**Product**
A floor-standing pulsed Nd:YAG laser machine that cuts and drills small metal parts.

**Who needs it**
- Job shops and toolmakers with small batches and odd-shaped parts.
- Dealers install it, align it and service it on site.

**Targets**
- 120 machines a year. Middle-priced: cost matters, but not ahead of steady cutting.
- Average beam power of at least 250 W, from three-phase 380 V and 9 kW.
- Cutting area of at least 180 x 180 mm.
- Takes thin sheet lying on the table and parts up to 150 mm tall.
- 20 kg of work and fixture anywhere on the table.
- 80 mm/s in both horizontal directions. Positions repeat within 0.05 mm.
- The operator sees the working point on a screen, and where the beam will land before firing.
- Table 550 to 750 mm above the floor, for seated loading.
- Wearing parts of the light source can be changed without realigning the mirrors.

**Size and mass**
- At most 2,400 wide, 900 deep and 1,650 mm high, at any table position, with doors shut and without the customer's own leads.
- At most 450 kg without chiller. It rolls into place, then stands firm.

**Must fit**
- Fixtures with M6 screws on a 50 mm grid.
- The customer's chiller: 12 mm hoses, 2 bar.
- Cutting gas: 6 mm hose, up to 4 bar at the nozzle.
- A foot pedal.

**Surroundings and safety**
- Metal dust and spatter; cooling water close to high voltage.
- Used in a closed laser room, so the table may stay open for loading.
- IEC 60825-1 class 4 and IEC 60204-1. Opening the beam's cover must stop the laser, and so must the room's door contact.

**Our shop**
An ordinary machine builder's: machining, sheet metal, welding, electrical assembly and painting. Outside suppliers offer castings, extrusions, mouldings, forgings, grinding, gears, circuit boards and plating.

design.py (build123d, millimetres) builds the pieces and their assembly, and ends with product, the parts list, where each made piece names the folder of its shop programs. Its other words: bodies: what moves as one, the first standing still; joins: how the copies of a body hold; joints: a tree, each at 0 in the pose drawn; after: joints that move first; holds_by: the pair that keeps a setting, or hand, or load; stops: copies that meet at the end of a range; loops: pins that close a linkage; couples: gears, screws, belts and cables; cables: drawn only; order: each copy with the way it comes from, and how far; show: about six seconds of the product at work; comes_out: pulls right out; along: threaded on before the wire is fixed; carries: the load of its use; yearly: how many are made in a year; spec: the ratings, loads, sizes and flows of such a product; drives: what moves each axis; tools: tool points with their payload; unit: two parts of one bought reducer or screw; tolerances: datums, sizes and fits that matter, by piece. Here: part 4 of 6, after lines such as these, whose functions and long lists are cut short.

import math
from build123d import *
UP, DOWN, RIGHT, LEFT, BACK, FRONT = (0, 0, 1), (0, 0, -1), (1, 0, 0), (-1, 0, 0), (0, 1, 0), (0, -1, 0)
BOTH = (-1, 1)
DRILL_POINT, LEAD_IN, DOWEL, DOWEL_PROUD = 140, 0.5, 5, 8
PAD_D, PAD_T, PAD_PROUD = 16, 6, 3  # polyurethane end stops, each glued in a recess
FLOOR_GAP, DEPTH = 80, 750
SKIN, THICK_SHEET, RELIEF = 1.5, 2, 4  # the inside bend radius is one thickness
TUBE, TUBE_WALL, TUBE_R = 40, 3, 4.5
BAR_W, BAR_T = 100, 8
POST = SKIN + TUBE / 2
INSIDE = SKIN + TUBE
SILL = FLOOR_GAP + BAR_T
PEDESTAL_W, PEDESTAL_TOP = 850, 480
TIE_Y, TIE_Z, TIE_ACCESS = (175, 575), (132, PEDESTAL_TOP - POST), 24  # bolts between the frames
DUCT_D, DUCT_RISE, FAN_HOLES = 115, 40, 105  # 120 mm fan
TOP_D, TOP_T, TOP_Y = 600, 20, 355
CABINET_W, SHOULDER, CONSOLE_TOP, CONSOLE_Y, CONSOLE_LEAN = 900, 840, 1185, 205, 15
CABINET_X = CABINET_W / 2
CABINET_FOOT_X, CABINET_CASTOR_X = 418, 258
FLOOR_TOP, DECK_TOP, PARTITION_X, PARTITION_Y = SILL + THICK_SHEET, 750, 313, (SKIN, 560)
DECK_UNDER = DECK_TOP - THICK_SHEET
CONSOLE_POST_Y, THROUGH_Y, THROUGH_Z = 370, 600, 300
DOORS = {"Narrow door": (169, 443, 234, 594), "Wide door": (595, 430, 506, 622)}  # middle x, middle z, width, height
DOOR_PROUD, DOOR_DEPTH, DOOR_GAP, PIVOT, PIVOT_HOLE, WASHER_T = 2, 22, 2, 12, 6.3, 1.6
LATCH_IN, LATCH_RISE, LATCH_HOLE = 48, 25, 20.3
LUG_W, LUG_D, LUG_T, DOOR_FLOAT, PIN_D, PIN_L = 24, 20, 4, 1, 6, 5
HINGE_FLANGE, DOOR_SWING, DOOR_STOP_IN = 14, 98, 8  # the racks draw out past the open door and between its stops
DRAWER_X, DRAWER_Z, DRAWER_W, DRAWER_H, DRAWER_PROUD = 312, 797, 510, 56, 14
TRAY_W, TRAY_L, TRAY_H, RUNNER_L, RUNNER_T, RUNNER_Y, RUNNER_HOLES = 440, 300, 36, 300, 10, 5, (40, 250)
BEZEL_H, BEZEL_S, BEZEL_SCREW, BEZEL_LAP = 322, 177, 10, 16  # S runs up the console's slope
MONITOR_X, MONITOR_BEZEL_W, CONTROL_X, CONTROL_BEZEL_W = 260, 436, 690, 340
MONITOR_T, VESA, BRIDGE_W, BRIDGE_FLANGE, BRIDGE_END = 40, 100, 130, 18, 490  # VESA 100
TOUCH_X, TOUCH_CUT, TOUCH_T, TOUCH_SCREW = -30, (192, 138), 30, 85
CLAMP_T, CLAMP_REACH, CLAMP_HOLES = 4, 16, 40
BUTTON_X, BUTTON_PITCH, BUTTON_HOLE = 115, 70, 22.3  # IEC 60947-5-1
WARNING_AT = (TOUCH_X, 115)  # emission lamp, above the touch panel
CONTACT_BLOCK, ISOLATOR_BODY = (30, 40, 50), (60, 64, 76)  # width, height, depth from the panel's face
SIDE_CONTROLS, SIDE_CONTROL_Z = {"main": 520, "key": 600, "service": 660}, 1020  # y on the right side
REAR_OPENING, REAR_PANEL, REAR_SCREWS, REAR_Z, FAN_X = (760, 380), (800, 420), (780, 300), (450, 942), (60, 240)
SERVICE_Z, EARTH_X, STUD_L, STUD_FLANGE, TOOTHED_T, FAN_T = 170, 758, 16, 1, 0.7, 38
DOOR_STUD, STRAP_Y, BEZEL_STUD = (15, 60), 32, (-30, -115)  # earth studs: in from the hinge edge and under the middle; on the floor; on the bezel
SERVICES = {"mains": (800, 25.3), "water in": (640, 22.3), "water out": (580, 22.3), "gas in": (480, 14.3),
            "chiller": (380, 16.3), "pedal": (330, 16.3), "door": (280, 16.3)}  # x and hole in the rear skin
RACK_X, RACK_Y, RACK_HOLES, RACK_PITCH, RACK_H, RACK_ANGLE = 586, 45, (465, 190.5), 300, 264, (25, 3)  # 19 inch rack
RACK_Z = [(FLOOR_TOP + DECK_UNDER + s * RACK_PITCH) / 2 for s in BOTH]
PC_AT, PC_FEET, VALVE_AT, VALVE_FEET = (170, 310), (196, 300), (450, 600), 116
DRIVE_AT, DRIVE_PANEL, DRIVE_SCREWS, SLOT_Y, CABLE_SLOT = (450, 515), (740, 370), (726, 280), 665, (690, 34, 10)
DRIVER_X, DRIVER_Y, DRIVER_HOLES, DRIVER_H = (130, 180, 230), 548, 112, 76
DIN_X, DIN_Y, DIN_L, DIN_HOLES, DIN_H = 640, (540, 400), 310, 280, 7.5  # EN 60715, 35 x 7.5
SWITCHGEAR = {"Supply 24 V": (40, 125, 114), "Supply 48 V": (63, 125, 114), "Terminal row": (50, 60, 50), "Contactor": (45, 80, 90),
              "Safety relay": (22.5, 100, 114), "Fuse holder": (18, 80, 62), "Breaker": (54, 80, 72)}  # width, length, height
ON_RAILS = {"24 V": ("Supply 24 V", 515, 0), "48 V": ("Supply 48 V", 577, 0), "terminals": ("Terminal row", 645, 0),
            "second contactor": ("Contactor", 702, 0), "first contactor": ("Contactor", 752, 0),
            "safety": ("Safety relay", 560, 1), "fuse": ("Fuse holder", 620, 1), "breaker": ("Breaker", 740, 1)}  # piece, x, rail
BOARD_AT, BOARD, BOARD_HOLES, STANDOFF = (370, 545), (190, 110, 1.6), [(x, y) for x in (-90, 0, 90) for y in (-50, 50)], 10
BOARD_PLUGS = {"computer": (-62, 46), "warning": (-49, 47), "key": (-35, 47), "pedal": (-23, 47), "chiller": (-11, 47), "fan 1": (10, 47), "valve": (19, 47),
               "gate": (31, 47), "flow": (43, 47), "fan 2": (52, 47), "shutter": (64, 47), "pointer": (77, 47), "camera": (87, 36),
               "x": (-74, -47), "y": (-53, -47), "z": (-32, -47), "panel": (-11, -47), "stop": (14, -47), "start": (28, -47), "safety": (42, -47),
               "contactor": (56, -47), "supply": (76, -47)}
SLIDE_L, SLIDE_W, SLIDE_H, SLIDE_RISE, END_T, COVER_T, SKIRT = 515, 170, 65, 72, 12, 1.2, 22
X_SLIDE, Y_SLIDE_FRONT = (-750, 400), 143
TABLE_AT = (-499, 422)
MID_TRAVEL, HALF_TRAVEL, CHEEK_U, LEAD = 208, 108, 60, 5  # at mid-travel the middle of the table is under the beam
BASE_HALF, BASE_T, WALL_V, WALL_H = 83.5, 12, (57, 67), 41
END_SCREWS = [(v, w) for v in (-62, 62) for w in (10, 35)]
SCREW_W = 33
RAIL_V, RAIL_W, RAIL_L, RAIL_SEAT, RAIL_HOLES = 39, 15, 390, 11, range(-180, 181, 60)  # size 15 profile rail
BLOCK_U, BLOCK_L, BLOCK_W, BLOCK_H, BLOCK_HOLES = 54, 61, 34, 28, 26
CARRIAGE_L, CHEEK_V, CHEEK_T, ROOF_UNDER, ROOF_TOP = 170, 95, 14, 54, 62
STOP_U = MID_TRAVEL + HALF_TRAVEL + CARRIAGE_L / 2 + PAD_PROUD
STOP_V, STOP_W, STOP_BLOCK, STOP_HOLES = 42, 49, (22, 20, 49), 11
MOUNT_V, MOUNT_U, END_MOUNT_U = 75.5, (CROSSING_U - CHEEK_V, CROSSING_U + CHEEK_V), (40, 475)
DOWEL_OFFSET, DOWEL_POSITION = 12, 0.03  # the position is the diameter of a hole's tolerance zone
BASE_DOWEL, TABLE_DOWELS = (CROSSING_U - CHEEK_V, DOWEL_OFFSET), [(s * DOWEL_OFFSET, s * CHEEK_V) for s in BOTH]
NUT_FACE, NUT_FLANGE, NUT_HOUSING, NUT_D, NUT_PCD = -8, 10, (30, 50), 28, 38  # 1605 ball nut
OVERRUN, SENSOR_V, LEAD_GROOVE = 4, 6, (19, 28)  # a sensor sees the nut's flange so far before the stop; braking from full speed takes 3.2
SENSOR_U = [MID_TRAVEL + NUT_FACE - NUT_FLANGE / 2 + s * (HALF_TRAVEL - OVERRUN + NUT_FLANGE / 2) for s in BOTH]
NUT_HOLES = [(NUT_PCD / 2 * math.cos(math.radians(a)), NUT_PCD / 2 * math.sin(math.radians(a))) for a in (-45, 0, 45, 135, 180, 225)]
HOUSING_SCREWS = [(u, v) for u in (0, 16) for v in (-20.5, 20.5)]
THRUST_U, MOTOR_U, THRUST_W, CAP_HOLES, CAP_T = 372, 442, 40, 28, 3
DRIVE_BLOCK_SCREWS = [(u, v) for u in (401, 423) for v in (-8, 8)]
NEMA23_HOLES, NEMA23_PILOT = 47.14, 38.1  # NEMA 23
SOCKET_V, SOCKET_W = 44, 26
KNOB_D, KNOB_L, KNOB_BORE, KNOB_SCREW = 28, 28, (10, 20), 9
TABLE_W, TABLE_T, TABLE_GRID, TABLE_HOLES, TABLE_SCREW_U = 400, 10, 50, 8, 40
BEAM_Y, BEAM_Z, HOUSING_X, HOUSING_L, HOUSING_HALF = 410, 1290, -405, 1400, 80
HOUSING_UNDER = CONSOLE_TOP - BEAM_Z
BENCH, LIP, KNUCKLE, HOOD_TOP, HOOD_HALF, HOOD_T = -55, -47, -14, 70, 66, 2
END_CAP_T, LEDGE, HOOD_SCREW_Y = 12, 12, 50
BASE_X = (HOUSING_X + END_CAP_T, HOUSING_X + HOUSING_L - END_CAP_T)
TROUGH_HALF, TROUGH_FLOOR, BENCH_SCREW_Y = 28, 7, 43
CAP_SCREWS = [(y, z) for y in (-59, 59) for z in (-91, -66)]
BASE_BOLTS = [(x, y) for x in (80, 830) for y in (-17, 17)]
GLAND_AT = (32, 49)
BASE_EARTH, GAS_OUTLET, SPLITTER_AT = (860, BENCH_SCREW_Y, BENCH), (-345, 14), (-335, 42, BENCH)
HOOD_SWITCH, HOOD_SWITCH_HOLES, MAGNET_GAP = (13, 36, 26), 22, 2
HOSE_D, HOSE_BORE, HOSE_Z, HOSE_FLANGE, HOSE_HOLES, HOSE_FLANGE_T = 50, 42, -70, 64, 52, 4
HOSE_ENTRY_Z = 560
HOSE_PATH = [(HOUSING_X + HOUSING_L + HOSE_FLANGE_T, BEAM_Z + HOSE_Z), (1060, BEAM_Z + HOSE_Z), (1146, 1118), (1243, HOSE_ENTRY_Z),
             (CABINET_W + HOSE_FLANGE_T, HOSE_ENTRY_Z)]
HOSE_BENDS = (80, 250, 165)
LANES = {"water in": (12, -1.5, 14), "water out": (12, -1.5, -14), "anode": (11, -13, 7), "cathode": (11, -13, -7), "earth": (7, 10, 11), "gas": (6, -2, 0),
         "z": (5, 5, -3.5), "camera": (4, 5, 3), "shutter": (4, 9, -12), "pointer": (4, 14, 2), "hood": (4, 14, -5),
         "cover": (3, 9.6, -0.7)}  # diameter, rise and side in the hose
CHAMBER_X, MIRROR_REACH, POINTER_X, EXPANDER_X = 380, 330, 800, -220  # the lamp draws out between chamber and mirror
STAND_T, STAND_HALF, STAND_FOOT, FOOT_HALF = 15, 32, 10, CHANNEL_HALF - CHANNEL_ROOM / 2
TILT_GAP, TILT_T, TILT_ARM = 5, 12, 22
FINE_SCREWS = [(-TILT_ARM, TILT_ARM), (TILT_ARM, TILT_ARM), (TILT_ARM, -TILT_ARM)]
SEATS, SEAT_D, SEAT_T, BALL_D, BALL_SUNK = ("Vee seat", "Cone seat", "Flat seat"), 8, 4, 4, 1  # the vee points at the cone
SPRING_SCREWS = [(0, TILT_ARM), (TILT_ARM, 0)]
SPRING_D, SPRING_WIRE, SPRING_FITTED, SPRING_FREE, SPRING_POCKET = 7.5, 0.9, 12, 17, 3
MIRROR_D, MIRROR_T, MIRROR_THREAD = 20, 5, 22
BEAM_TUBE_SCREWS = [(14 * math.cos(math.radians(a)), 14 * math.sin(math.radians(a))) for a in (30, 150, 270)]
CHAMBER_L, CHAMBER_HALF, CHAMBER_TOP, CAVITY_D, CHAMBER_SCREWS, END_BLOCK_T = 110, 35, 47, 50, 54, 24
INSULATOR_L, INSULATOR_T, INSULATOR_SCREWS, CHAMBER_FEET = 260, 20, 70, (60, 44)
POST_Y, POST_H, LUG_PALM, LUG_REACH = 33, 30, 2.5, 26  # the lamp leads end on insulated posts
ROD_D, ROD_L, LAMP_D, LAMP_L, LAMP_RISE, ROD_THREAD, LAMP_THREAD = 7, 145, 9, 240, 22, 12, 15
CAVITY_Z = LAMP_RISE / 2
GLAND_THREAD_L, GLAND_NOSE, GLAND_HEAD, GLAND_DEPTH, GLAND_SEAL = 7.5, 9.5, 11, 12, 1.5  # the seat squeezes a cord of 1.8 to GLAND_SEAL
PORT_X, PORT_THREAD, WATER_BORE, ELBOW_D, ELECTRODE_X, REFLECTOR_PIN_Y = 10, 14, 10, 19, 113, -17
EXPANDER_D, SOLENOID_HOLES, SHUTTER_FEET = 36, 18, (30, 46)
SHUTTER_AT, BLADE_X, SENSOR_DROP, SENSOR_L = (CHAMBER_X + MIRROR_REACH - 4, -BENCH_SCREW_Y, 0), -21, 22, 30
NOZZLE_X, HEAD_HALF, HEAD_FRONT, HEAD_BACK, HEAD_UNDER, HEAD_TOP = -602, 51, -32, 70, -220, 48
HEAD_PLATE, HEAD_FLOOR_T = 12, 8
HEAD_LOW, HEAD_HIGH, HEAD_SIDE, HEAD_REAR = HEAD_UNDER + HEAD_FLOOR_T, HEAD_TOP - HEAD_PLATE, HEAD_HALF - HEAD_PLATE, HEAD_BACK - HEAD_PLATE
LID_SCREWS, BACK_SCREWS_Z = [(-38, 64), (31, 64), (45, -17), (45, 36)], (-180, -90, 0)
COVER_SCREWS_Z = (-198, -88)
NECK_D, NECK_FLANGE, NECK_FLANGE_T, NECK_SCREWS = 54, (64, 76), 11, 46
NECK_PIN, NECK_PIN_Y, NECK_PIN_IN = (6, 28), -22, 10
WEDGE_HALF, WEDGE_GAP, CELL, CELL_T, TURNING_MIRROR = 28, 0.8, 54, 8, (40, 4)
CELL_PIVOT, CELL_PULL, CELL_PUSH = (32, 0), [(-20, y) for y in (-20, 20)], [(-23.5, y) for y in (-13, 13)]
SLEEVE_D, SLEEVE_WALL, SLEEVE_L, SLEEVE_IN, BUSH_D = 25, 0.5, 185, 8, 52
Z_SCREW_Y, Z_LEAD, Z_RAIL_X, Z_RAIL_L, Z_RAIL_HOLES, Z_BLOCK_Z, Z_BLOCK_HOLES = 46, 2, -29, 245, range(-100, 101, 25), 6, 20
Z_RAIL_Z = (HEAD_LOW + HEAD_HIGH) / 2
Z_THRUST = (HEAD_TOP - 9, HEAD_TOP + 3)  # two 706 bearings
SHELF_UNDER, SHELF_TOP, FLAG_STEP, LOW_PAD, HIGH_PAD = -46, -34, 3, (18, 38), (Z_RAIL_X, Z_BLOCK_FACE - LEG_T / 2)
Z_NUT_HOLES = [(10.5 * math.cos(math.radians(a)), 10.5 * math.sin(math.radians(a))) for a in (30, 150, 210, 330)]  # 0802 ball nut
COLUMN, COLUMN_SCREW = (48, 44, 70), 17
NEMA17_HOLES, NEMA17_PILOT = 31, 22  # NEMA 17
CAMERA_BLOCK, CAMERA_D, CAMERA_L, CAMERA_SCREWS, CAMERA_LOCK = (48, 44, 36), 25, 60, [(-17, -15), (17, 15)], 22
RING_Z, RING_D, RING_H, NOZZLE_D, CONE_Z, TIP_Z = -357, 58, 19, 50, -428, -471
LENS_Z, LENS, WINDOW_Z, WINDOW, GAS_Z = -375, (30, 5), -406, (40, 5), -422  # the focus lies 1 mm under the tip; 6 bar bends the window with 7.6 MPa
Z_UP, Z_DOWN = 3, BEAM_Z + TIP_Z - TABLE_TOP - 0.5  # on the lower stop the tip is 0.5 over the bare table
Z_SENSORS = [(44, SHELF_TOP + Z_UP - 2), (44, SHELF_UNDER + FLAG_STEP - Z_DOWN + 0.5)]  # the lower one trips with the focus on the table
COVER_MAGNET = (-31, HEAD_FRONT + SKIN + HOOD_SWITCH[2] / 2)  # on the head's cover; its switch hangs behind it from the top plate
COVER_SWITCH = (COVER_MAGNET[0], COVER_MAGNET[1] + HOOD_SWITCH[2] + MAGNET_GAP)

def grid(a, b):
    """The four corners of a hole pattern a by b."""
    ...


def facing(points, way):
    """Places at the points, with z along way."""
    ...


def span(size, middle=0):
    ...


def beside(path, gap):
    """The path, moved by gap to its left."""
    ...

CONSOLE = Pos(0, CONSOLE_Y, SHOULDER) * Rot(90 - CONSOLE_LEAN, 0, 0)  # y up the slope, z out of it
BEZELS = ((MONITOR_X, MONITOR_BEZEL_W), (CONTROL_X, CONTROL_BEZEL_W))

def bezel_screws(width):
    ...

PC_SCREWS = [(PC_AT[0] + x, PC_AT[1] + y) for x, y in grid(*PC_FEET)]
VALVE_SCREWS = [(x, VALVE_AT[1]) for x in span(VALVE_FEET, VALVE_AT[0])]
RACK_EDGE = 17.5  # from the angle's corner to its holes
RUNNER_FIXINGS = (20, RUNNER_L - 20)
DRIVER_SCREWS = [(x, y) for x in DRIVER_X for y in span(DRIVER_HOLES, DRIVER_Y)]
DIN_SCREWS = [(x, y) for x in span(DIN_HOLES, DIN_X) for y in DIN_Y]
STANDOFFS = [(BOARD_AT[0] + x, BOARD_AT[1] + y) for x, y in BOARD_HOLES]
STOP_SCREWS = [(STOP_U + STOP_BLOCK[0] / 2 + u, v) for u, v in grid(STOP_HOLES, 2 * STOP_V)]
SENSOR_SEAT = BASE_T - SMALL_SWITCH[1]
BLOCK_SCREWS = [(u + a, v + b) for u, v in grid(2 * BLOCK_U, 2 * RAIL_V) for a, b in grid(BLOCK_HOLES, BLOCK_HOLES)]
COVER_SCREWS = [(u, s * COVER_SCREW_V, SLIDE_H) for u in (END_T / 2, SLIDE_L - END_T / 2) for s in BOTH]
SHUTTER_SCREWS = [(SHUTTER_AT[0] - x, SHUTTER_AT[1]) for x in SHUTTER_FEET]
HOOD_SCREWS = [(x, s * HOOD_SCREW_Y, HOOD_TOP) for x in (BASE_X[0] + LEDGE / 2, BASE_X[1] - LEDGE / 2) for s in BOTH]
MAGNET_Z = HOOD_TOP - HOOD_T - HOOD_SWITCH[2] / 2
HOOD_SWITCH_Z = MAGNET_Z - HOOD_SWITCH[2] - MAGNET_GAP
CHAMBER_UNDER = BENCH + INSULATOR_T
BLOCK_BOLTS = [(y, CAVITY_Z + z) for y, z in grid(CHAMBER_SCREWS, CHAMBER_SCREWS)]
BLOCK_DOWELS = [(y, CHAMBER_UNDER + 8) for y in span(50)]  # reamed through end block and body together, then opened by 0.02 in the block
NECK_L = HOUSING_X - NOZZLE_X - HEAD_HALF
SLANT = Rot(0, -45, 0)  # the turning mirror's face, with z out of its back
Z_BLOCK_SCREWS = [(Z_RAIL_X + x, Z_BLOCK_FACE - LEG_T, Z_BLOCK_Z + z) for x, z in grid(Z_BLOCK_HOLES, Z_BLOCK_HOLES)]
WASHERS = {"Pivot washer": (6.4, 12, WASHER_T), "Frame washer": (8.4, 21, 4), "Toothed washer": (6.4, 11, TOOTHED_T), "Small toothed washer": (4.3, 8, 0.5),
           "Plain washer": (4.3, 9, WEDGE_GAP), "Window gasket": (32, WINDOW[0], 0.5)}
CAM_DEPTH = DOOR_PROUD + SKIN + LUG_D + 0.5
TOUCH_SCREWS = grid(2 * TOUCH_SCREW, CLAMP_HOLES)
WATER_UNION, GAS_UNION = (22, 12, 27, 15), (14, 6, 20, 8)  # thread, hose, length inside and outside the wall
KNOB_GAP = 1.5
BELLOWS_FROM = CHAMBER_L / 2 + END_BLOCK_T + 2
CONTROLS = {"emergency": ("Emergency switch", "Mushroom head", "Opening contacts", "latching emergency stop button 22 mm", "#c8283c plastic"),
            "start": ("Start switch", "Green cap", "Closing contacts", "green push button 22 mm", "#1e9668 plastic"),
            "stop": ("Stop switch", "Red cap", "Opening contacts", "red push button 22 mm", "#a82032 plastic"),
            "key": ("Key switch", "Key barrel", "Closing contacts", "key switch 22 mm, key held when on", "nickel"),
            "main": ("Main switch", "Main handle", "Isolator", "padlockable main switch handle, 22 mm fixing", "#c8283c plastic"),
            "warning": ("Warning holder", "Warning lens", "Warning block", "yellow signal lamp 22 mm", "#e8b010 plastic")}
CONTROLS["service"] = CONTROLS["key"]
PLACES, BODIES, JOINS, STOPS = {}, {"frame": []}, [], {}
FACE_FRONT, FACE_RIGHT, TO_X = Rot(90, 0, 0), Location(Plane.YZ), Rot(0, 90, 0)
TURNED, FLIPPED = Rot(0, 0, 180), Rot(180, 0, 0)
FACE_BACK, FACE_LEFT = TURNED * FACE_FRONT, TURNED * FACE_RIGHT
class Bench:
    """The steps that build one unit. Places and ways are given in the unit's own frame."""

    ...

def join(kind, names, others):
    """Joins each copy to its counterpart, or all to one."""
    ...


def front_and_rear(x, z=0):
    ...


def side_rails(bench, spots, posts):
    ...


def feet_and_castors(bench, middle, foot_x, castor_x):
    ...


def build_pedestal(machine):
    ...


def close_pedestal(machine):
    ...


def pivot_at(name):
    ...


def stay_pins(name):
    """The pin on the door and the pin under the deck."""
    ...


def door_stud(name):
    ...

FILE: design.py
def build_cabinet(machine):
    bench = machine.aside("cabinet")
    sides = (POST, CABINET_W - POST)
    bars = bench.put("Cabinet foot bar", front_and_rear(CABINET_X, FLOOR_GAP))
    posts = bench.put("Front post", [Pos(x, POST, SILL) for x in sides], weld=bars[:1]) + bench.put("Rear post", [Pos(x, DEPTH - POST, SILL) for x in sides], weld=bars[1:])
    floor = bench.sheet("Floor", Pos(CABINET_X, DEPTH / 2, SILL), UP, 1100, ([(x, y, SILL) for x, y in PC_SCREWS + VALVE_SCREWS], DOWN),
                        ([(door_stud(name)[0], STRAP_Y, FLOOR_TOP) for name in DOORS], UP))
    shelves = [z - RACK_H / 2 for z in RACK_Z]
    under_deck = DECK_UNDER - TUBE / 2
    rails = side_rails(bench, [(sides[0], z) for z in (*TIE_Z, under_deck)] + [(sides[1], z) for z in (shelves[0] - 5, shelves[1] - 12, under_deck)], posts)
    partition = bench.put("Partition", Pos(PARTITION_X, 0, FLOOR_TOP), weld=floor)
    join("weld", bench.put("Rack shelf", [Pos(PARTITION_X, 0, z) for z in shelves], FRONT, 570, weld=partition), rails[3:5])
    left, right = span(RACK_HOLES[0] + 2 * RACK_EDGE, RACK_X)
    angles = bench.put("Rack angle", [Pos(left, RACK_Y, FLOOR_TOP), Pos(right, RACK_Y, DECK_UNDER) * Rot(0, 180, 0)], weld=floor)
    nuts = [(x, RACK_Y + RACK_ANGLE[1], z) for x in span(RACK_HOLES[0], RACK_X) for middle in RACK_Z for z in span(RACK_HOLES[1], middle)]
    bench.put("Weld nut", facing(nuts, BACK), BACK, 25, weld=angles)
    join("weld", bench.put("Cross rail", Pos(INSIDE, DEPTH - POST, under_deck) * TO_X, BACK, 60, weld=[posts[2]]), [posts[3]])
    deck = bench.sheet("Deck", Pos(CABINET_X, DEPTH / 2, DECK_UNDER), UP, 450, ([(DRIVE_AT[0] + x, DRIVE_AT[1] + y, DECK_UNDER) for x, y in grid(*DRIVE_SCREWS)], DOWN))
    join("weld", [rails[2], rails[5], *partition, *angles], deck)
    bench.put("Stay anchor", [Pos(stay_pins(name)[1]) for name in DOORS], FRONT, 60, weld=deck)
    console_posts = bench.put("Console post", [Pos(x, CONSOLE_POST_Y, DECK_TOP) for x in sides], weld=deck)
    tops = bench.put("Console rail", [Pos(x, CONSOLE_POST_Y - TUBE / 2, CONSOLE_TOP - POST) * Rot(-90, 0, 0) for x in sides], UP, 60, weld=console_posts)
    join("weld", tops, posts[2:])
    join("weld", bench.put("Cross rail", Pos(INSIDE, DEPTH - POST, CONSOLE_TOP - POST) * TO_X, BACK, 60, weld=[posts[2]]), [posts[3]])
    join("weld", tops, bench.put("Housing bearer", Pos(CABINET_X, BEAM_Y, CONSOLE_TOP - SKIN - BAR_T)))
    for x, angle in zip(span(TRAY_W + 2 * RUNNER_T, DRAWER_X), (180, 0)):
        nuts = [(THICK_SHEET, y - RUNNER_L / 2, DRAWER_Z - DECK_TOP) for y in RUNNER_FIXINGS]
        bracket = bench.at(Pos(x, RUNNER_Y + RUNNER_L / 2, DECK_TOP) * Rot(0, 0, angle))
        join("weld", bracket.sheet("Runner bracket", Location(), UP, 40, (nuts, RIGHT)), deck)  # spaced by a gauge bar
    left_side = bench.put("Left side", FACE_RIGHT, LEFT)
    right_side = bench.sheet("Right side", Pos(CABINET_W - SKIN, 0, 0) * FACE_RIGHT, RIGHT, 40,
                             ([(CABINET_W - SKIN, BEAM_Y + y, HOSE_ENTRY_Z + z) for y, z in grid(HOSE_HOLES, HOSE_HOLES)], LEFT))
    join("weld", [*posts[::2], *floor, rails[2], tops[0]], left_side)  # stitch welds
    join("weld", [*posts[1::2], *floor, rails[5], tops[1]], right_side)
    console = bench.at(CONSOLE)
    bridge = console.put("Monitor bridge", Pos(0, BEZEL_S, -MONITOR_T), UP, 70, weld=left_side)
    bridge_end = console.put("Bridge end", Pos(BRIDGE_END, BEZEL_S, -MONITOR_T), UP, 70, weld=bridge)
    face = bench.aside("face")
    front = face.put("Front skin")
    for name, (x, z, w, h) in DOORS.items():
        lugs = [Pos(pivot_at(name)[0], SKIN, low) for low in (z - h / 2 - WASHER_T - LUG_T, z + h / 2 + WASHER_T + DOOR_FLOAT)]
        face.put("Door lug", [*lugs, Pos(x - w / 2 - DOOR_GAP - 0.5 - LUG_T, SKIN, z + LATCH_RISE) * TO_X], BACK, weld=front)
        face.put("Door stop", [Pos(x - w / 2, 0, level) for level in span(h - 2 * DOOR_STOP_IN, z)], BACK, weld=front)
    bench.mount(face, FRONT, 220)
    join("weld", posts[:2] + left_side + right_side + partition + floor + deck, front)
    roof = bench.sheet("Console skin", Location(), UP, 360,
                       ([(CONSOLE * Pos(x + a, BEZEL_S + b, -SKIN)).position for x, w in BEZELS for a, b in bezel_screws(w)], tuple(console.way(DOWN))))
    join("weld", left_side + right_side + front + bridge_end, roof)
    rear = bench.sheet("Rear skin", Pos(0, DEPTH, 0) * FACE_FRONT, BACK, 40, ([(CABINET_X + x, DEPTH - SKIN, z + y) for z in REAR_Z for x, y in grid(*REAR_SCREWS)], FRONT),
                       ([(EARTH_X, DEPTH - SKIN, SERVICE_Z)], FRONT))
    join("weld", posts[2:] + left_side + right_side + roof, rear)
    bench.put("Grommet", Pos(SKIN, THROUGH_Y, THROUGH_Z) * TO_X, [(100, 0, 0), (0, -DEPTH, 0)], snap=left_side)
    feet_and_castors(bench, CABINET_X, CABINET_FOOT_X, CABINET_CASTOR_X)
    machine.mount(bench)


def service(name, y=DEPTH):
    return SERVICES[name][0], y, SERVICE_Z


def fit_control(bench, name, inner_way=DOWN):
    switch, cap, contacts = CONTROLS[name][:3]
    neck, _ = bench.unit(switch, cap)
    bench.put("Button nut", Pos(0, 0, -SKIN) * FLIPPED, inner_way)
    bench.put(contacts, way=inner_way, clamp=neck)


def fit_electrics(machine):
    rear = lambda *names, y=DEPTH, way=BACK: facing([service(name, y) for name in names], way)
    unions, sockets = ("water in", "water out"), ("chiller", "pedal", "door")
    from_rear_bay = [(0, -45, 0), (0, 0, 200), (0, 150, 0)]
    machine.put("Mains gland", rear("mains"), BACK)
    water = machine.put("Bulkhead", rear(*unions), BACK)
    machine.put("Gas union", rear("gas in"), BACK)
    machine.put("Socket", rear(*sockets), BACK)
    for piece, names in (("Gland nut", ["mains"]), ("Bulkhead nut", unions), ("Gas union nut", ["gas in"]), ("Panel nut", sockets)):
        machine.put(piece, rear(*names, y=DEPTH - SKIN, way=FRONT), from_rear_bay)
    machine.put("Angle plug", [Pos(*service(name)) * FACE_BACK * Rot(0, 0, -90) for name in sockets], BACK)
    machine.put("Flow switch", Pos(*service("water out", DEPTH - WATER_UNION[2])) * FACE_FRONT, from_rear_bay, clamp=water[1:])
    for name, y in SIDE_CONTROLS.items():
        fit_control(machine.at(Pos(CABINET_W, y, SIDE_CONTROL_Z) * FACE_RIGHT), name, [(0, 0, -90), (DEPTH + 40 - y, 0, 0)])
    for piece, spot, feet, way in (("Gas valve", VALVE_AT, VALVE_SCREWS, [(0, 0, 200), (0, 200, 0)]), ("Computer", PC_AT, PC_SCREWS, [(0, 0, 70), (0, -530, 0)])):
        machine.put(piece, Pos(*spot, FLOOR_TOP), way)
        machine.screws("Button", 4, 8, [(x, y, FLOOR_TOP + 2) for x, y in feet], UP, path=way)
    for piece, z in zip(("Capacitor bank", "Pulse supply"), RACK_Z):
        machine.put(piece, Pos(RACK_X, RACK_Y, z), FRONT, 570)
        machine.screws("Button", 6, 16, [(RACK_X + a, RACK_Y - 4, z + b) for a, b in grid(*RACK_HOLES)], FRONT, washer="Toothed washer")

    top = DECK_TOP + THICK_SHEET
    drives = machine.aside("drive panel")
    panel = drives.put("Drive panel", Pos(*DRIVE_AT, DECK_TOP))
    drives.put("Standoff", [Pos(x, y, DECK_TOP) for x, y in STANDOFFS], DOWN, press=panel)
    drives.put("Clinch nut", facing([(x, y, DECK_TOP) for x, y in DRIVER_SCREWS + DIN_SCREWS], DOWN), DOWN, press=panel)
    drives.put("Edge strip", Pos(DRIVE_AT[0], SLOT_Y, DECK_TOP), UP, 10, snap=panel)
    drives.put("Interface board", Pos(*BOARD_AT, DECK_TOP + STANDOFF))
    drives.screws("Button", 3, 6, [(x, y, DECK_TOP + STANDOFF + BOARD[2]) for x, y in STANDOFFS], UP)
    drives.put("Stepper driver", [Pos(x, DRIVER_Y, top) for x in DRIVER_X])
    drives.screws("Button", 4, 8, [(x, y, top + 3) for x, y in DRIVER_SCREWS], UP)
    rails = drives.put("Din rail", [Pos(DIN_X, y, top) for y in DIN_Y])
    drives.screws("Button", 4, 6, [(x, y, top + 1) for x, y in DIN_SCREWS], UP)
    for piece, x, rail in ON_RAILS.values():
        drives.put(piece, Pos(x, DIN_Y[rail], top + DIN_H), snap=[rails[rail]])
    machine.mount(drives, [(0, 0, 15), (0, 440, 0)])
    machine.screws("Button", 4, 8, [(DRIVE_AT[0] + x, DRIVE_AT[1] + y, top) for x, y in grid(*DRIVE_SCREWS)], UP)

    screen = machine.at(CONSOLE * Pos(MONITOR_X, BEZEL_S, 0))
    screen.put("Monitor", travel=60)
    screen.screws("Button", 4, 8, [(x, y, -MONITOR_T - SKIN) for x, y in grid(VESA, VESA)], DOWN)
    screen.put("Monitor bezel")
    screen.screws("Button", 4, 8, [(x, y, SKIN) for x, y in bezel_screws(MONITOR_BEZEL_W)], UP, washer="Small toothed washer")
    opening = machine.at(CONSOLE * Pos(CONTROL_X, BEZEL_S, 0))
    controls = opening.aside("controls")
    controls.earth(controls.put("Control bezel"), [(*BEZEL_STUD, 0)], DOWN)
    touch = controls.at(Pos(TOUCH_X, 0, SKIN))
    join("glue", *touch.unit("Touch panel", "Touch screen"))
    touch.put("Panel clamp", [Rot(0, 0, a) * Pos(TOUCH_SCREW, 0, -TOUCH_T - CLAMP_T) for a in (0, 180)], DOWN)
    touch.screws("Button", 4, 12, [(x, y, -TOUCH_T - CLAMP_T) for x, y in TOUCH_SCREWS], DOWN)
    touch.screws("Hex", 4, 35, [(x, y, -SKIN - 35) for x, y in grid(2 * (TOUCH_SCREW + CLAMP_REACH), CLAMP_HOLES)], DOWN)  # with thread locker
    for k, name in enumerate(("stop", "start", "emergency")):
        fit_control(controls.at(Pos(BUTTON_X, (k - 1) * BUTTON_PITCH, SKIN)), name)
    fit_control(controls.at(Pos(*WARNING_AT, SKIN)), "warning")
    opening.mount(controls)
    opening.screws("Button", 4, 8, [(x, y, SKIN) for x, y in bezel_screws(CONTROL_BEZEL_W)], UP)


def latch_at(name):
    x, z, w, _ = DOORS[name]
    return x - w / 2 + LATCH_IN, -DOOR_PROUD, z + LATCH_RISE


STAY_PIN = (("Pivot washer", Pos(0, 0, -PIN_L)), ("Pivot screw", FLIPPED))


def close_cabinet(machine):
    middle = machine.at(Pos(DRAWER_X, 0, DRAWER_Z))
    drawer = middle.aside("drawer", body="drawer")
    front = drawer.put("Drawer front", Pos(0, -DRAWER_PROUD, 0) * Rot(-90, 0, 0))
    drawer.put("Drawer tray", Pos(0, 0, -TRAY_H / 2), BACK, weld=front)  # TIG tacks
    drawer.put("Drawer pull", Pos(0, -DRAWER_PROUD, 0) * FACE_FRONT, FRONT, glue=front)
    for roll in (0, 180):
        runner = Rot(0, roll, 0) * Pos(-TRAY_W / 2 - RUNNER_T, RUNNER_Y, 0)
        middle.at(runner).put("Runner track", way=FRONT, travel=RUNNER_L + 10)
        middle.at(runner).screws("Button", 4, 6, [(1.2, y, 0) for y in RUNNER_FIXINGS], RIGHT, path=[(30, 0, 0), (0, -RUNNER_L - 20, 0)])
        drawer.at(runner).put("Runner bar", way=LEFT)
        drawer.at(runner).screws("Button", 4, 6, [(RUNNER_T + SKIN, y, 0) for y in RUNNER_HOLES], RIGHT)
    drawer.put("Keyboard", Pos(0, 100, SKIN - TRAY_H / 2), rests=["Drawer tray-1"])
    middle.mount(drawer, FRONT, TRAY_L + 10)
    for name, (x, z, w, h) in DOORS.items():
        door = machine.aside(name.lower(), body=name.lower())
        leaf = door.put(name, Pos(x, -DOOR_PROUD, z) * Rot(-90, 0, 0))
        door.earth(leaf, [door_stud(name)], BACK)
        on_door, on_deck = stay_pins(name)
        stay, slant = door.at(Pos(on_door)), (on_deck - on_door).get_angle(Vector(RIGHT))
        stay.put("Stay lug", Pos(0, DOOR_PROUD + SKIN - PIVOT, 0), BACK, weld=leaf)
        stay.put("Door stay", Pos(0, 0, WASHER_T - PIN_L) * Rot(0, 0, slant), BACK, body=name.lower() + " stay")
        for piece, place in STAY_PIN:
            stay.put(piece, place, [(0, 0, -15), (0, 40, 0)])
        latch, turning = door.at(Pos(*latch_at(name)) * FACE_FRONT), name.lower() + " latch"
        latch.unit("Latch body", "Latch handle", body=turning)
        latch.put("Latch nut", Pos(0, 0, -SKIN) * FLIPPED, DOWN)
        latch.put("Latch cam", way=DOWN, body=turning)
        latch.screws("Cap", 5, 10, [(0, 0, -CAM_DEPTH - 3)], DOWN, turning)
        machine.mount(door, [(12, 0, 0), (0, -360, 0)], turn={"at": [x - w / 2, pivot_at(name)[1], z], "axis": DOWN, "angle": 6})  # latch side first
        for s, play in zip(BOTH, (0, DOOR_FLOAT)):
            pivot = machine.at(Pos(*pivot_at(name), z) * Rot(0, 90 + 90 * s, 0) * Pos(0, 0, -h / 2 - WASHER_T))
            pivot.put("Pivot washer", way=FRONT)
            pivot.put("Pivot screw", Pos(0, 0, -play), [(0, 0, 170), (0, 20, 0), (-16 * s, 0, 0), (0, 600, 0), (100 * s, 0, 0), (0, 160, 0)])
        for piece, place in STAY_PIN:
            STOPS[name] = machine.put(piece, Pos(on_deck) * place, [(0, 0, -15), (0, 600, 0), (0, 0, -150), (0, 160, 0)])
    for z in REAR_Z:
        opening = machine.at(Pos(CABINET_X, DEPTH + SKIN, z) * FACE_FRONT)
        if z == REAR_Z[0]:
            panel = opening.aside("fan panel")
            panel.put("Rear panel")
            panel.put("Fan", [Pos(x, 0, SKIN) for x in FAN_X])
            corners = [(f + x, y) for f in FAN_X for x, y in grid(FAN_HOLES, FAN_HOLES)]
            panel.screws("Cap", 4, 50, [(x, y, 0) for x, y in corners], DOWN)
            panel.put("Locking nut", [Pos(x, y, SKIN + FAN_T) for x, y in corners])
            opening.mount(panel, DOWN)
        else:
            opening.put("Rear panel", way=DOWN)
        opening.screws("Button", 4, 8, [(x, y, 0) for x, y in grid(*REAR_SCREWS)], DOWN, washer="Small toothed washer")


X_FRAME = Pos(*X_SLIDE, PEDESTAL_TOP + TOP_T)
Y_FRAME = Pos(TABLE_AT[0], Y_SLIDE_FRONT, PEDESTAL_TOP + TOP_T + SLIDE_RISE) * Rot(0, 0, 90)
SLIDES = {"x": (X_FRAME, "frame", TABLE_AT[0] - X_SLIDE[0] + CHEEK_U),
          "y": (Y_FRAME, "x carriage", TABLE_AT[1] - Y_SLIDE_FRONT - CHEEK_U)}  # place, what carries it, u of its carriage's bridge


def with_pads(bench, piece, place, points, way, proud=PAD_PROUD):
    """A group of a piece and the stop pads in its face, and the names of piece and pads."""
    group = bench.aside(f"{piece.lower()} {len(PLACES.get(piece, [])) + 1} with pads", place)
    holder = group.put(piece)
    return group, holder, group.put("Stop pad", facing([Vector(p) + Vector(way) * proud for p in points], way), way, 10, glue=holder)


def build_slide(machine, axis):
    frame, carrier, u = SLIDES[axis]
    site, moving, turning = machine.at(frame, carrier), axis + " carriage", axis + " screw"
    slide = site.aside(axis + " slide")
    slide.put("Slide base")
    slide.put("Guide rail", [Pos(MID_TRAVEL, s * RAIL_V, RAIL_SEAT) for s in BOTH])
    slide.screws("Cap", 4, 20, [(MID_TRAVEL + a, s * RAIL_V, RAIL_SEAT + 9.7) for s in BOTH for a in RAIL_HOLES], UP)
    for a in (BLOCK_U, -BLOCK_U):
        slide.put("Guide block", [Pos(u + a, s * RAIL_V, RAIL_SEAT) for s in BOTH], LEFT, u + a + BLOCK_L, moving)
    for s in BOTH:
        stop, _, STOPS[axis, 1] = with_pads(slide, "Stop block", Pos(STOP_U, s * STOP_V, RAIL_SEAT), [(0, 0, STOP_W - RAIL_SEAT)], LEFT)
        slide.mount(stop)
    slide.screws("Cap", 5, 16, [(a, v, 6.5) for a, v in STOP_SCREWS], DOWN)
    slide.put("Small switch", [Pos(a, SENSOR_V, SENSOR_SEAT) * Rot(0, 0, 90) for a in SENSOR_U])
    slide.screws("Cap", 3, 8, [(a, SENSOR_V, SENSOR_SEAT + 5) for a in SENSOR_U], UP)

    on_screw = lambda a: Pos(a, 0, SCREW_W) * Rot(0, 90, 0)
    drive = slide.aside(axis + " drive")
    screw, ball_nut = drive.copies("Ball screw", on_screw(0), turning), drive.copies("Ball nut", Pos(u + NUT_FACE, 0, SCREW_W), moving)
    drive.step(screw + ball_nut, UP, 0)
    drive.put("Nut housing", Pos(u, 0, 0), RIGHT, MOTOR_U - u, moving)
    drive.screws("Cap", 5, 20, [(u + NUT_FACE - NUT_FLANGE, v, SCREW_W + w) for v, w in NUT_HOLES], LEFT, moving)
    thrust = drive.aside(axis + " thrust bearing")
    thrust.put("Drive block")
    for a in (8, 0):
        thrust.unit("Outer ring 7001", "Inner ring 7001", on_screw(THRUST_U + a), LEFT, body=turning)
    thrust.put("Bearing cap", on_screw(THRUST_U - CAP_T), LEFT)
    thrust.screws("Button", 3, 8, [(THRUST_U - CAP_T, v, SCREW_W + w) for v, w in grid(CAP_HOLES, CAP_HOLES)], LEFT)
    drive.mount(thrust, RIGHT)
    drive.put("Lock nut", on_screw(THRUST_U + 16), RIGHT, 60, turning)
    clutch = drive.put("Coupling", on_screw(THRUST_U + 32), RIGHT, 60, turning, clamp=screw)
    join("clamp", clutch, drive.unit("Slide motor", "Slide rotor", on_screw(MOTOR_U) * FLIPPED, RIGHT, body=turning)[1])
    drive.screws("Cap", 4, 10, [(MOTOR_U + 5, v, SCREW_W + w) for v, w in grid(NEMA23_HOLES, NEMA23_HOLES)], RIGHT)
    join("press", drive.unit("Outer ring 6000", "Inner ring 6000", on_screw(END_T - 8), LEFT, body=turning)[1], screw)
    slide.mount(drive)
    slide.screws("Cap", 5, 12, [(a, v, 6.5) for a, v in DRIVE_BLOCK_SCREWS], DOWN)
    plate, _, STOPS[axis, 0] = with_pads(slide, "Knob end plate", Location(), [(END_T, s * STOP_V, STOP_W) for s in BOTH], RIGHT)
    slide.mount(plate, LEFT, 40)
    far = slide.at(Pos(SLIDE_L, 0, 0) * TURNED)
    far.put("Motor end plate", way=LEFT)
    for end in (slide, far):
        end.screws("Cap", 5, 16, [(5, v, w) for v, w in END_SCREWS], LEFT)
    slide.put("Socket", Pos(SLIDE_L, SOCKET_V, SOCKET_W) * TO_X, RIGHT)
    knob = slide.at(on_screw(-KNOB_GAP) * FLIPPED, turning)
    knob.put("Hand knob")
    knob.screws("Set", 4, 8, [(12, 0, KNOB_SCREW)], RIGHT)

    dowel, depth, seat_in = ("Long dowel", TOP_T, "Top plate-1") if axis == "x" else ("Dowel", DOWEL_PROUD, "Carriage-1")
    site.put(dowel, Pos(*BASE_DOWEL, -depth), press=[seat_in])
    site.mount(slide)  # swung true about its one dowel, by dial and square, before the screws are tightened
    site.screws("Cap", 6, 20, [(a, s * MOUNT_V, BASE_T) for a in MOUNT_U + (END_MOUNT_U if axis == "x" else ()) for s in BOTH], UP)
    site.put("Angle plug", Pos(SLIDE_L, SOCKET_V, SOCKET_W) * TO_X * Rot(0, 0, 90 if axis == "x" else -90), RIGHT, 20)
    carriage = site.at(Pos(u, 0, 0), moving)
    saddle = carriage.put("Carriage", TURNED if axis == "x" else Location())  # pushed home against its shoulder
    carriage.screws("Cap", 4, 20, [(a, v, ROOF_TOP - 7.5) for a, v in BLOCK_SCREWS], UP)
    carriage.screws("Cap", 4, 12, [(a, v, ROOF_TOP - 4.2) for a, v in HOUSING_SCREWS], UP)
    site.put("Slide cover")
    site.screws("Button", 3, 6, COVER_SCREWS, UP)
    if axis == "y":
        table, across = carriage.at(Pos(CHEEK_U, 0, SLIDE_RISE)), Rot(0, 0, math.degrees(math.atan2(CHEEK_V, DOWEL_OFFSET)))
        for piece, spot in zip(("Dowel", "Diamond pin"), TABLE_DOWELS):
            table.put(piece, Pos(*spot, -DOWEL_PROUD) * across, press=saddle)
        table.put("Work plate")
        table.screws("Sunk", 6, 20, [(a, v, TABLE_T) for a, v in grid(2 * TABLE_SCREW_U, 2 * CHEEK_V)], UP)


BEAM, HEAD = Pos(0, BEAM_Y, BEAM_Z), Pos(NOZZLE_X, BEAM_Y, BEAM_Z)


def fit_stand(site, optic):
    mount = site.aside(optic.lower() + " stand")
    upright = mount.put("Optic stand")
    for piece, (y, z) in zip(SEATS, FINE_SCREWS):
        mount.put(piece, Pos(STAND_T, y, z) * TO_X, RIGHT, glue=upright)
    if optic != "Pointer":
        tube = mount.put("Beam tube", FACE_LEFT, LEFT)
        mount.screws("Cap", 3, 10, [(-4, y, z) for y, z in BEAM_TUBE_SCREWS], LEFT)
        mount.put("Dust bellows", Pos(BELLOWS_FROM - MIRROR_REACH, 0, 0) * TO_X, LEFT, press=tube)
    if optic != "Rear mirror":  # that one goes on after the shutter
        fit_optic(mount, optic)
    site.mount(mount, [(12, 0, 0), (0, 0, 130)])
    site.screws("Cap", 5, 20, [(STAND_T / 2, s * BENCH_SCREW_Y, BENCH + STAND_FOOT) for s in BOTH], UP)


def fit_optic(mount, optic):
    """Two springs press the balls of the tilt plate's three fine screws into a cone, a vee and a flat; nuts lock the screws."""
    plate = mount.aside(optic.lower() + " plate", Pos(STAND_T + TILT_GAP, 0, 0))
    plate.put("Tilt plate")
    plate.put("Fine nut", [Pos(TILT_T, y, z) * TO_X for y, z in FINE_SCREWS], RIGHT)
    plate.put("Fine screw", [Pos(-TILT_GAP - BALL_SUNK, y, z) * TO_X for y, z in FINE_SCREWS], RIGHT)
    if optic == "Pointer":
        plate.put("Pointer", Pos(TILT_T, 0, 0) * TO_X, RIGHT, glue=plate.put("Pointer sleeve", Pos(TILT_T, 0, 0) * TO_X, RIGHT))
    else:
        plate.put(optic, Pos(TILT_T - 10, 0, 0) * TO_X, RIGHT)
        plate.put("Mirror ring", Pos(TILT_T - 10 + MIRROR_T, 0, 0) * TO_X, RIGHT)
    mount.mount(plate, RIGHT)
    floor = STAND_T + TILT_GAP + TILT_T - SPRING_POCKET
    mount.put("Mount spring", [Pos(floor, y, z) * TO_X for y, z in SPRING_SCREWS], RIGHT)
    mount.screws("Cap", 4, 35, [(floor + SPRING_FITTED, y, z) for y, z in SPRING_SCREWS], RIGHT, path=[(42, 0, 0), (0, 0, 60)], washer="Plain washer")


def fit_shutter(bench):
    shutter = bench.aside("shutter", Pos(*SHUTTER_AT) * TURNED)
    shutter.put("Shutter bracket")
    shutter.put("Shutter sensor", Pos(BLADE_X + 1, 0, -SENSOR_DROP) * TO_X, RIGHT)
    for x, way in ((0, RIGHT), (-THICK_SHEET, LEFT)):
        shutter.put("Sensor nut", facing([(x, 0, -SENSOR_DROP)], way), way)
    shutter.unit("Solenoid", "Solenoid shaft", way=RIGHT, travel=60, body="shutter")
    shutter.screws("Button", 3, 6, [(-THICK_SHEET, 0, z) for z in span(SOLENOID_HOLES)], LEFT)
    shutter.put("Shutter blade", Pos(BLADE_X - SKIN, 0, 0) * FACE_RIGHT, LEFT, body="shutter")
    shutter.put("Locking nut", Pos(BLADE_X - SKIN, 0, 0) * FACE_LEFT, LEFT, body="shutter")
    bench.mount(shutter, UP, 130)
    bench.screws("Cap", 5, 10, [(x, y, BENCH + THICK_SHEET) for x, y in SHUTTER_SCREWS], UP, path=[(0, 0, 140)])

def build_housing(machine):
    bench = machine.at(BEAM)
    base = bench.put("Optical base")
    bench.screws("Button", 8, 20, [(x, y, HOUSING_UNDER + TROUGH_FLOOR) for x, y in BASE_BOLTS], UP)  # with sealant
    bench.screws("Button", 6, 10, [BASE_EARTH], UP, washer="Toothed washer")
    bench.put("Gas union", Pos(*GAS_OUTLET, HOUSING_UNDER) * FLIPPED, DOWN)
    bench.put("Gas union nut", Pos(*GAS_OUTLET, HOUSING_UNDER + TROUGH_FLOOR), UP, 70)
    bench.put("Head connector", Pos(*SPLITTER_AT) * Rot(0, -90, 0), glue=base)
    front, rear = bench.at(Pos(HOUSING_X, 0, 0)), bench.at(Pos(HOUSING_X + HOUSING_L, 0, 0) * TURNED)
    for end, piece in ((front, "Front cap"), (rear, "Rear cap")):
        end.put(piece, way=LEFT)
        end.screws("Cap", 5, 16, [(5, y, z) for y, z in CAP_SCREWS], LEFT)
    front.put("Cable gland", facing([(0, *GLAND_AT)], LEFT), LEFT)
    rear.put("Hood switch", Pos(END_CAP_T + LEDGE, 0, HOOD_SWITCH_Z), RIGHT)
    rear.screws("Cap", 4, 20, [(END_CAP_T + LEDGE + HOOD_SWITCH[0], y, HOOD_SWITCH_Z) for y in span(HOOD_SWITCH_HOLES)], RIGHT)
    bench.put("Conduit seal", Pos(BASE_X[1], 0, HOSE_Z), RIGHT, press=["Rear cap-1"])

    chamber = bench.aside("pump chamber", Pos(CHAMBER_X, 0, 0))
    chamber.put("Chamber body")
    chamber.put("Reflector", way=RIGHT, travel=CHAMBER_L)
    chamber.put("Rod flow tube", TO_X, RIGHT, CHAMBER_L)
    chamber.put("Lamp flow tube", Pos(0, 0, LAMP_RISE) * TO_X, RIGHT, CHAMBER_L)
    ends = [chamber.at(Rot(0, 0, a) * Pos(CHAMBER_L / 2, 0, 0)) for a in (0, 180)]
    for end in ends:
        end.put("Dowel", [Pos(-DOWEL_PROUD, y, z) * TO_X for y, z in BLOCK_DOWELS], RIGHT, press=["Chamber body-1"])
        end.put("Chamber seal", Pos(-0.8, 0, CAVITY_Z) * TO_X, RIGHT)
        lid = end.aside(f"end block {ends.index(end) + 1}")
        lid.put("Reflector pin", Pos(-3.5, REFLECTOR_PIN_Y, CAVITY_Z) * TO_X, LEFT, press=lid.put("End block"))
        end.mount(lid, RIGHT)
        end.screws("Cap", 5, 35, [(END_BLOCK_T, y, z) for y, z in BLOCK_BOLTS], RIGHT)
        end.put("Water elbow", Pos(PORT_X, CHAMBER_HALF, CAVITY_Z) * Rot(-90, 0, 0) * Rot(0, 0, 180 * ends.index(end)), BACK)
    chamber.put("Laser rod", TO_X, RIGHT, ROD_L + 15)
    chamber.put("Flash lamp", Pos(0, 0, LAMP_RISE) * TO_X, RIGHT, LAMP_L)
    for end in ends:
        for seal, gland, glass, z in (("Rod seal", "Rod holder", "Laser rod-1", 0), ("Lamp seal", "Lamp gland", "Flash lamp-1", LAMP_RISE)):
            end.put(seal, Pos(END_BLOCK_T - GLAND_DEPTH + 1, 0, z) * TO_X, RIGHT, 75, press=[glass])  # the squeezed ring grips the glass
            end.put(gland, Pos(END_BLOCK_T, 0, z) * TO_X, RIGHT, 75)
        end.put("Electrode clamp", Pos(ELECTRODE_X - CHAMBER_L / 2, 0, LAMP_RISE), RIGHT)
        end.screws("Set", 4, 6, [(ELECTRODE_X - CHAMBER_L / 2, 0, LAMP_RISE + 8.5)], UP)
    chamber.put("Insulating plate", way=DOWN)
    chamber.screws("Cap", 5, 20, [(x, y, BENCH + 10) for x, y in grid(*CHAMBER_FEET)], DOWN)
    posts = [Rot(0, 0, a) * Pos(ELECTRODE_X, POST_Y, CHAMBER_UNDER) for a in (0, 180)]
    chamber.put("Lamp post", posts)
    chamber.put("Cable lug", [post * Pos(0, 0, POST_H) for post in posts])
    chamber.screws("Button", 6, 10, [(post * Pos(0, 0, POST_H + LUG_PALM)).position for post in posts], UP, washer="Toothed washer")
    bench.mount(chamber, UP, 130)
    bench.screws("Cap", 5, 20, [(CHAMBER_X + x, y, BENCH + 10) for x, y in grid(INSULATOR_SCREWS, 2 * BENCH_SCREW_Y)], UP)
    sites = {"Rear mirror": Pos(CHAMBER_X + MIRROR_REACH, 0, 0), "Output mirror": Pos(CHAMBER_X - MIRROR_REACH, 0, 0) * TURNED, "Pointer": Pos(POINTER_X, 0, 0)}
    for optic, place in sites.items():
        fit_stand(bench.at(place), optic)
        if optic == "Rear mirror":
            fit_shutter(bench)
            fit_optic(bench.at(place), optic)
    expander = bench.at(Pos(EXPANDER_X, 0, 0))
    expander.put("Expander stand")
    expander.screws("Cap", 5, 20, [(STAND_T / 2, s * BENCH_SCREW_Y, BENCH + STAND_FOOT) for s in BOTH], UP)
    expander.put("Beam expander", TO_X, LEFT, 50)
    expander.screws("Set", 5, 12, [(STAND_T / 2, 0, EXPANDER_D / 2 - 0.025 + 12)], UP)

    for end, length in ((rear.at(facing([(0, 0, HOSE_Z)], LEFT)[0]), 12), (machine.at(facing([(CABINET_W, BEAM_Y, HOSE_ENTRY_Z)], RIGHT)[0]), 8)):
        end.put("Hose flange")
        end.screws("Button", 4, length, [(x, y, HOSE_FLANGE_T) for x, y in grid(HOSE_HOLES, HOSE_HOLES)], UP)
    join("clamp", ["Hose flange-1", "Hose flange-2"], machine.put("Hose", Pos(0, BEAM_Y, 0), RIGHT))


def build_head(machine):
    head = machine.aside("head", HEAD)
    on_rail = lambda z: Pos(Z_RAIL_X, HEAD_REAR, z) * FACE_FRONT * Rot(0, 0, 90)
    head.put("Head side")
    head.put("Small switch", [Pos(HEAD_SIDE, y, z) * FACE_LEFT for y, z in Z_SENSORS], LEFT)
    head.screws("Cap", 3, 10, [(HEAD_SIDE - 5, y, z) for y, z in Z_SENSORS], LEFT)
    head.put("Head back", way=LEFT)
    head.screws("Cap", 4, 16, [(HEAD_HALF - 4.5, HEAD_REAR + HEAD_PLATE / 2, z) for z in BACK_SCREWS_Z], RIGHT)
    head.put("Miniature rail", on_rail(Z_RAIL_Z), FRONT)
    head.screws("Cap", 3, 10, [(Z_RAIL_X, HEAD_REAR - 3.5, Z_RAIL_Z + z) for z in Z_RAIL_HOLES], FRONT)

    drive = head.aside("z drive")
    shaft = drive.at(Pos(0, Z_SCREW_Y, 0))
    screw = shaft.copies("Focus screw", Location(), "z screw")
    shaft.step(screw + shaft.copies("Focus nut", Pos(0, 0, SHELF_TOP), "z carriage"), UP, 0)
    drive.put("Lens carriage", way=DOWN, travel=230, body="z carriage")
    shaft.screws("Cap", 3, 10, [(x, y, SHELF_TOP + 4) for x, y in Z_NUT_HOLES], UP, "z carriage")
    drive.put("Miniature block", on_rail(Z_BLOCK_Z), BACK, body="z carriage")
    drive.screws("Cap", 3, 16, Z_BLOCK_SCREWS, FRONT, "z carriage")
    top, _, STOPS["z", 1] = with_pads(drive, "Head top", Location(), [(*HIGH_PAD, HEAD_HIGH)], DOWN)
    hanging = Rot(0, 0, -90) * TO_X  # a switch with its back turned up
    top.put("Hood switch", Pos(*COVER_SWITCH, HEAD_HIGH) * hanging, DOWN)
    top.screws("Cap", 4, 20, [(x, COVER_SWITCH[1], HEAD_HIGH - HOOD_SWITCH[0]) for x in span(HOOD_SWITCH_HOLES, COVER_SWITCH[0])], DOWN)
    drive.mount(top, UP, 70)
    for z in (Z_THRUST[0], sum(Z_THRUST) / 2):
        shaft.unit("Outer ring 706", "Inner ring 706", Pos(0, 0, z), UP, 60, "z screw")
    shaft.put("Focus lock nut", Pos(0, 0, Z_THRUST[1]), UP, 50, "z screw")
    column = shaft.aside("column", Pos(0, 0, HEAD_TOP))
    rotor = column.unit("Focus motor", "Focus rotor", Pos(0, 0, COLUMN[2]) * FLIPPED, body="z screw")[1]
    join("clamp", column.put("Focus coupling", Pos(0, 0, 32), DOWN, body="z screw", clamp=rotor), screw)
    column.put("Motor column", way=DOWN)
    column.screws("Cap", 3, 30, [(x, y, COLUMN[2] - 26) for x, y in grid(NEMA17_HOLES, NEMA17_HOLES)], DOWN)
    shaft.mount(column)
    shaft.screws("Cap", 4, 16, [(0, s * COLUMN_SCREW, HEAD_HIGH + 4.5) for s in BOTH], DOWN)
    join("press", shaft.unit("Outer ring 685", "Inner ring 685", Pos(0, 0, HEAD_LOW - 5), DOWN, body="z screw")[1], screw)
    head.mount(drive, UP, 260)
    head.screws("Cap", 4, 16, [(x, y, HEAD_TOP - 4.5) for x, y in LID_SCREWS], UP)
    floor, plate, STOPS["z", 0] = with_pads(head, "Head floor", Location(), [(*LOW_PAD, HEAD_LOW)], UP, SHELF_UNDER - Z_DOWN - HEAD_LOW)
    floor.put("Guide bush", Pos(0, 0, HEAD_LOW), press=plate)
    head.mount(floor, DOWN)  # centred on the lens tube before its screws are tightened
    head.screws("Cap", 4, 12, [(x, y, HEAD_UNDER + 4.2) for x, y in LID_SCREWS], DOWN)

    corner = head.aside("turning mirror")
    wedge = corner.put("Mirror block")
    face = corner.at(SLANT)
    face.put("Cell cushion", Pos(0, 0, -WEDGE_GAP / 2))
    face.put("Plain washer", Pos(*CELL_PIVOT, -WEDGE_GAP))
    cell = face.aside("mirror cell")
    cell.put("Turning mirror", way=DOWN, glue=cell.put("Mirror cell"))  # silicone
    face.mount(cell)
    face.screws("Cap", 3, 16, [(x, y, CELL_T) for x, y in (CELL_PIVOT, *CELL_PULL)], UP)
    face.screws("Set", 3, 8, [(x, y, 8 - WEDGE_GAP) for x, y in CELL_PUSH], UP)  # set by the red pointer, with the lamp off and the shutter's blade held open by hand
    head.mount(corner, FRONT, 70)
    neck = head.aside("neck", Pos(HEAD_HALF, 0, 0) * TO_X)
    barrel = neck.put("Neck")
    for z, way in ((NECK_PIN_IN, DOWN), (NECK_L - NECK_PIN_IN, UP)):
        neck.put("Neck dowel", facing([(0, NECK_PIN_Y, z)], way), way, 60, press=barrel)
    head.mount(neck, RIGHT)
    head.put("Neck flange", Pos(HEAD_HALF, 0, 0), RIGHT, 200)
    head.screws("Button", 4, 30, [(HEAD_HALF + NECK_FLANGE_T, y, z) for y, z in grid(NECK_SCREWS, NECK_SCREWS)], RIGHT)
    head.put("Beam sleeve", Pos(0, 0, SLEEVE_IN - WEDGE_HALF), DOWN, 210, glue=wedge)
    head.put("Camera block", Pos(0, 0, HEAD_TOP))
    head.screws("Cap", 4, 30, [(x, y, HEAD_TOP + CAMERA_BLOCK[2] - 14) for x, y in CAMERA_SCREWS], UP)
    head.put("Camera", Pos(0, 0, HEAD_TOP))
    head.screws("Set", 4, 8, [(CAMERA_D / 2 - 0.025 + 8, 0, HEAD_TOP + CAMERA_LOCK)], RIGHT)
    head.put("Head connector", Pos(*CONNECTOR_AT), RIGHT, glue=["Motor column-1"])
    cover = head.aside("head cover")
    cover.put("Hood magnet", Pos(*COVER_MAGNET, HEAD_HIGH - 0.5) * hanging, BACK, glue=cover.put("Head cover"))
    head.mount(cover, (-0.6, -0.8, 0))
    head.screws("Button", 3, 6, [(HEAD_SIDE + HEAD_PLATE / 2, HEAD_FRONT, z) for z in COVER_SCREWS_Z], FRONT)
    head.screws("Button", 3, 6, [(-HEAD_HALF, HEAD_REAR + HEAD_PLATE / 2, z) for z in COVER_SCREWS_Z], LEFT)

    lens = head.at(body="z carriage")
    lens.put("Lens tube", way=DOWN, travel=190)
    lens.put("Focusing lens", Pos(0, 0, LENS_Z), DOWN)
    lens.put("Lens ring", Pos(0, 0, LENS_Z) * FLIPPED, DOWN)
    lens.put("Lock ring", Pos(0, 0, RING_Z - RING_H), DOWN)
    nozzle = lens.aside("nozzle")
    nozzle.put("Nozzle body")
    nozzle.put("Window seal", Pos(0, 0, WINDOW_Z - 0.8))
    nozzle.put("Protective glass", Pos(0, 0, WINDOW_Z))
    nozzle.put("Window gasket", Pos(0, 0, WINDOW_Z + WINDOW[1]))
    nozzle.put("Window ring", Pos(0, 0, WINDOW_Z + WINDOW[1] + WASHERS["Window gasket"][2]))
    nozzle.put("Nozzle tip", Pos(0, 0, TIP_Z), DOWN)
    nozzle.put("Gas elbow", Pos(-NOZZLE_D / 2, 0, GAS_Z) * Rot(0, -90, 0), LEFT)  # with thread sealant
    lens.mount(nozzle, DOWN)
    machine.mount(head, LEFT)
    machine.put("Neck nut", BEAM * Pos(HOUSING_X + END_CAP_T + LEDGE, 0, 0) * TO_X, RIGHT, 20)
    hood = machine.aside("hood", BEAM)
    hood.put("Hood magnet", Pos(BASE_X[1] - LEDGE - 1, 0, MAGNET_Z) * TURNED, DOWN, 120, glue=hood.put("Hood"))
    machine.mount(hood, UP, 130)
    machine.at(BEAM).screws("Button", 4, 8, HOOD_SCREWS, UP, washer="Small toothed washer")


CONNECTOR_AT = (COLUMN[0] / 2, 52, HEAD_TOP + COLUMN[2] - 4)
MACHINE = Bench("machine")
build_cabinet(MACHINE)
build_pedestal(MACHINE)
close_pedestal(MACHINE)
fit_electrics(MACHINE)
build_slide(MACHINE, "x")
build_slide(MACHINE, "y")
build_housing(MACHINE)
build_head(MACHINE)
close_cabinet(MACHINE)


# Cables and hoses

CABLES = []
BEND = 3.8  # bend radius in diameters
POWER, SIGNAL, WATER, EARTH, LAMP = "black rubber", "grey plastic", "#4a90d0 plastic", "#8cb42c plastic", "red plastic"


def lay(d, finish, corners, frame=Location(), body="frame"):
    """A cable through (x, y, z) or (x, y, z, radius) corners, each rounded."""
    points = [(frame * Pos(*c[:3])).position for c in corners]
    ways = [(b - a).normalized() for a, b in zip(points, points[1:])]
    through = [(points[0], ways[0])]
    for corner, p, a, b in zip(corners[1:], points[1:], ways, ways[1:]):
        r, half = corner[3] if len(corner) > 3 else BEND * d, math.radians(a.get_angle(b)) / 2
        if half > 0.001:
            reach = max(r * math.tan(half), d)
            crown = p + (b - a).normalized() * (reach * math.tan(half / 2))
            through += [(p - a * reach, a), (crown, (a + b).normalized()), (p + b * reach, b)]
    through.append((points[-1], ways[-1]))
    CABLES.append({"d": d, "finish": finish, "through": [[body, [round(v, 2) for v in p], [round(v, 4) for v in way]] for p, way in through]})


def terminal(name, offset, side, row=0):
    piece, x, rail = ON_RAILS[name]
    _, length, h = SWITCHGEAR[piece]
    return x + offset, DIN_Y[rail] + side * (length / 2 - 9 - 9 * row), DECK_TOP + THICK_SHEET + DIN_H + h


def plug(name):
    return BOARD_AT[0] + BOARD_PLUGS[name][0], BOARD_AT[1] + BOARD_PLUGS[name][1], DECK_TOP + STANDOFF + BOARD[2]


def driver(axis, offset):
    return DRIVER_X["xyz".index(axis)], DRIVER_Y + offset, DECK_TOP + THICK_SHEET + DRIVER_H


def onto(end, height):
    return [(*end[:2], height), end]


def arch(start, end, height):
    return onto(start, height)[::-1] + onto(end, height)


def riser(x, z, end, height, shift=0):
    """From the rear bay up through the drive panel's slot."""
    return [(x, SLOT_Y + shift, z), (x, SLOT_Y + shift, height), *onto(end, height)]


def in_lane(name, x):
    """A point of the trough in line with that lane of the hose."""
    _, rise, side = LANES[name]
    return x, side, HOSE_Z + rise


def through_hose(name, stop):
    """Along the hose in that lane, and in the cabinet back to y = stop."""
    _, rise, side = LANES[name]
    _, *bends, end = [(x, BEAM_Y + side, z) for x, z in beside(HOSE_PATH, rise)]
    x = CABINET_W - 55 + side
    return [*[(*bend, r + rise) for bend, r in zip(bends, HOSE_BENDS)], (x, *end[1:]), (x, stop, end[2])]


def in_housing(*corners):
    return [(x, BEAM_Y + y, BEAM_Z + z, *radius) for x, y, z, *radius in corners]


def from_console(x, s, depth):
    return [tuple((CONSOLE * Pos(x, s, -z)).position) for z in (depth, 110)]


def from_side(name, shift=0):
    """Out of the back of a control on the right side."""
    depth = (ISOLATOR_BODY if name == "main" else CONTACT_BLOCK)[2]
    return [(CABINET_W - depth - x, SIDE_CONTROLS[name] + shift, SIDE_CONTROL_Z) for x in (0, 50)]
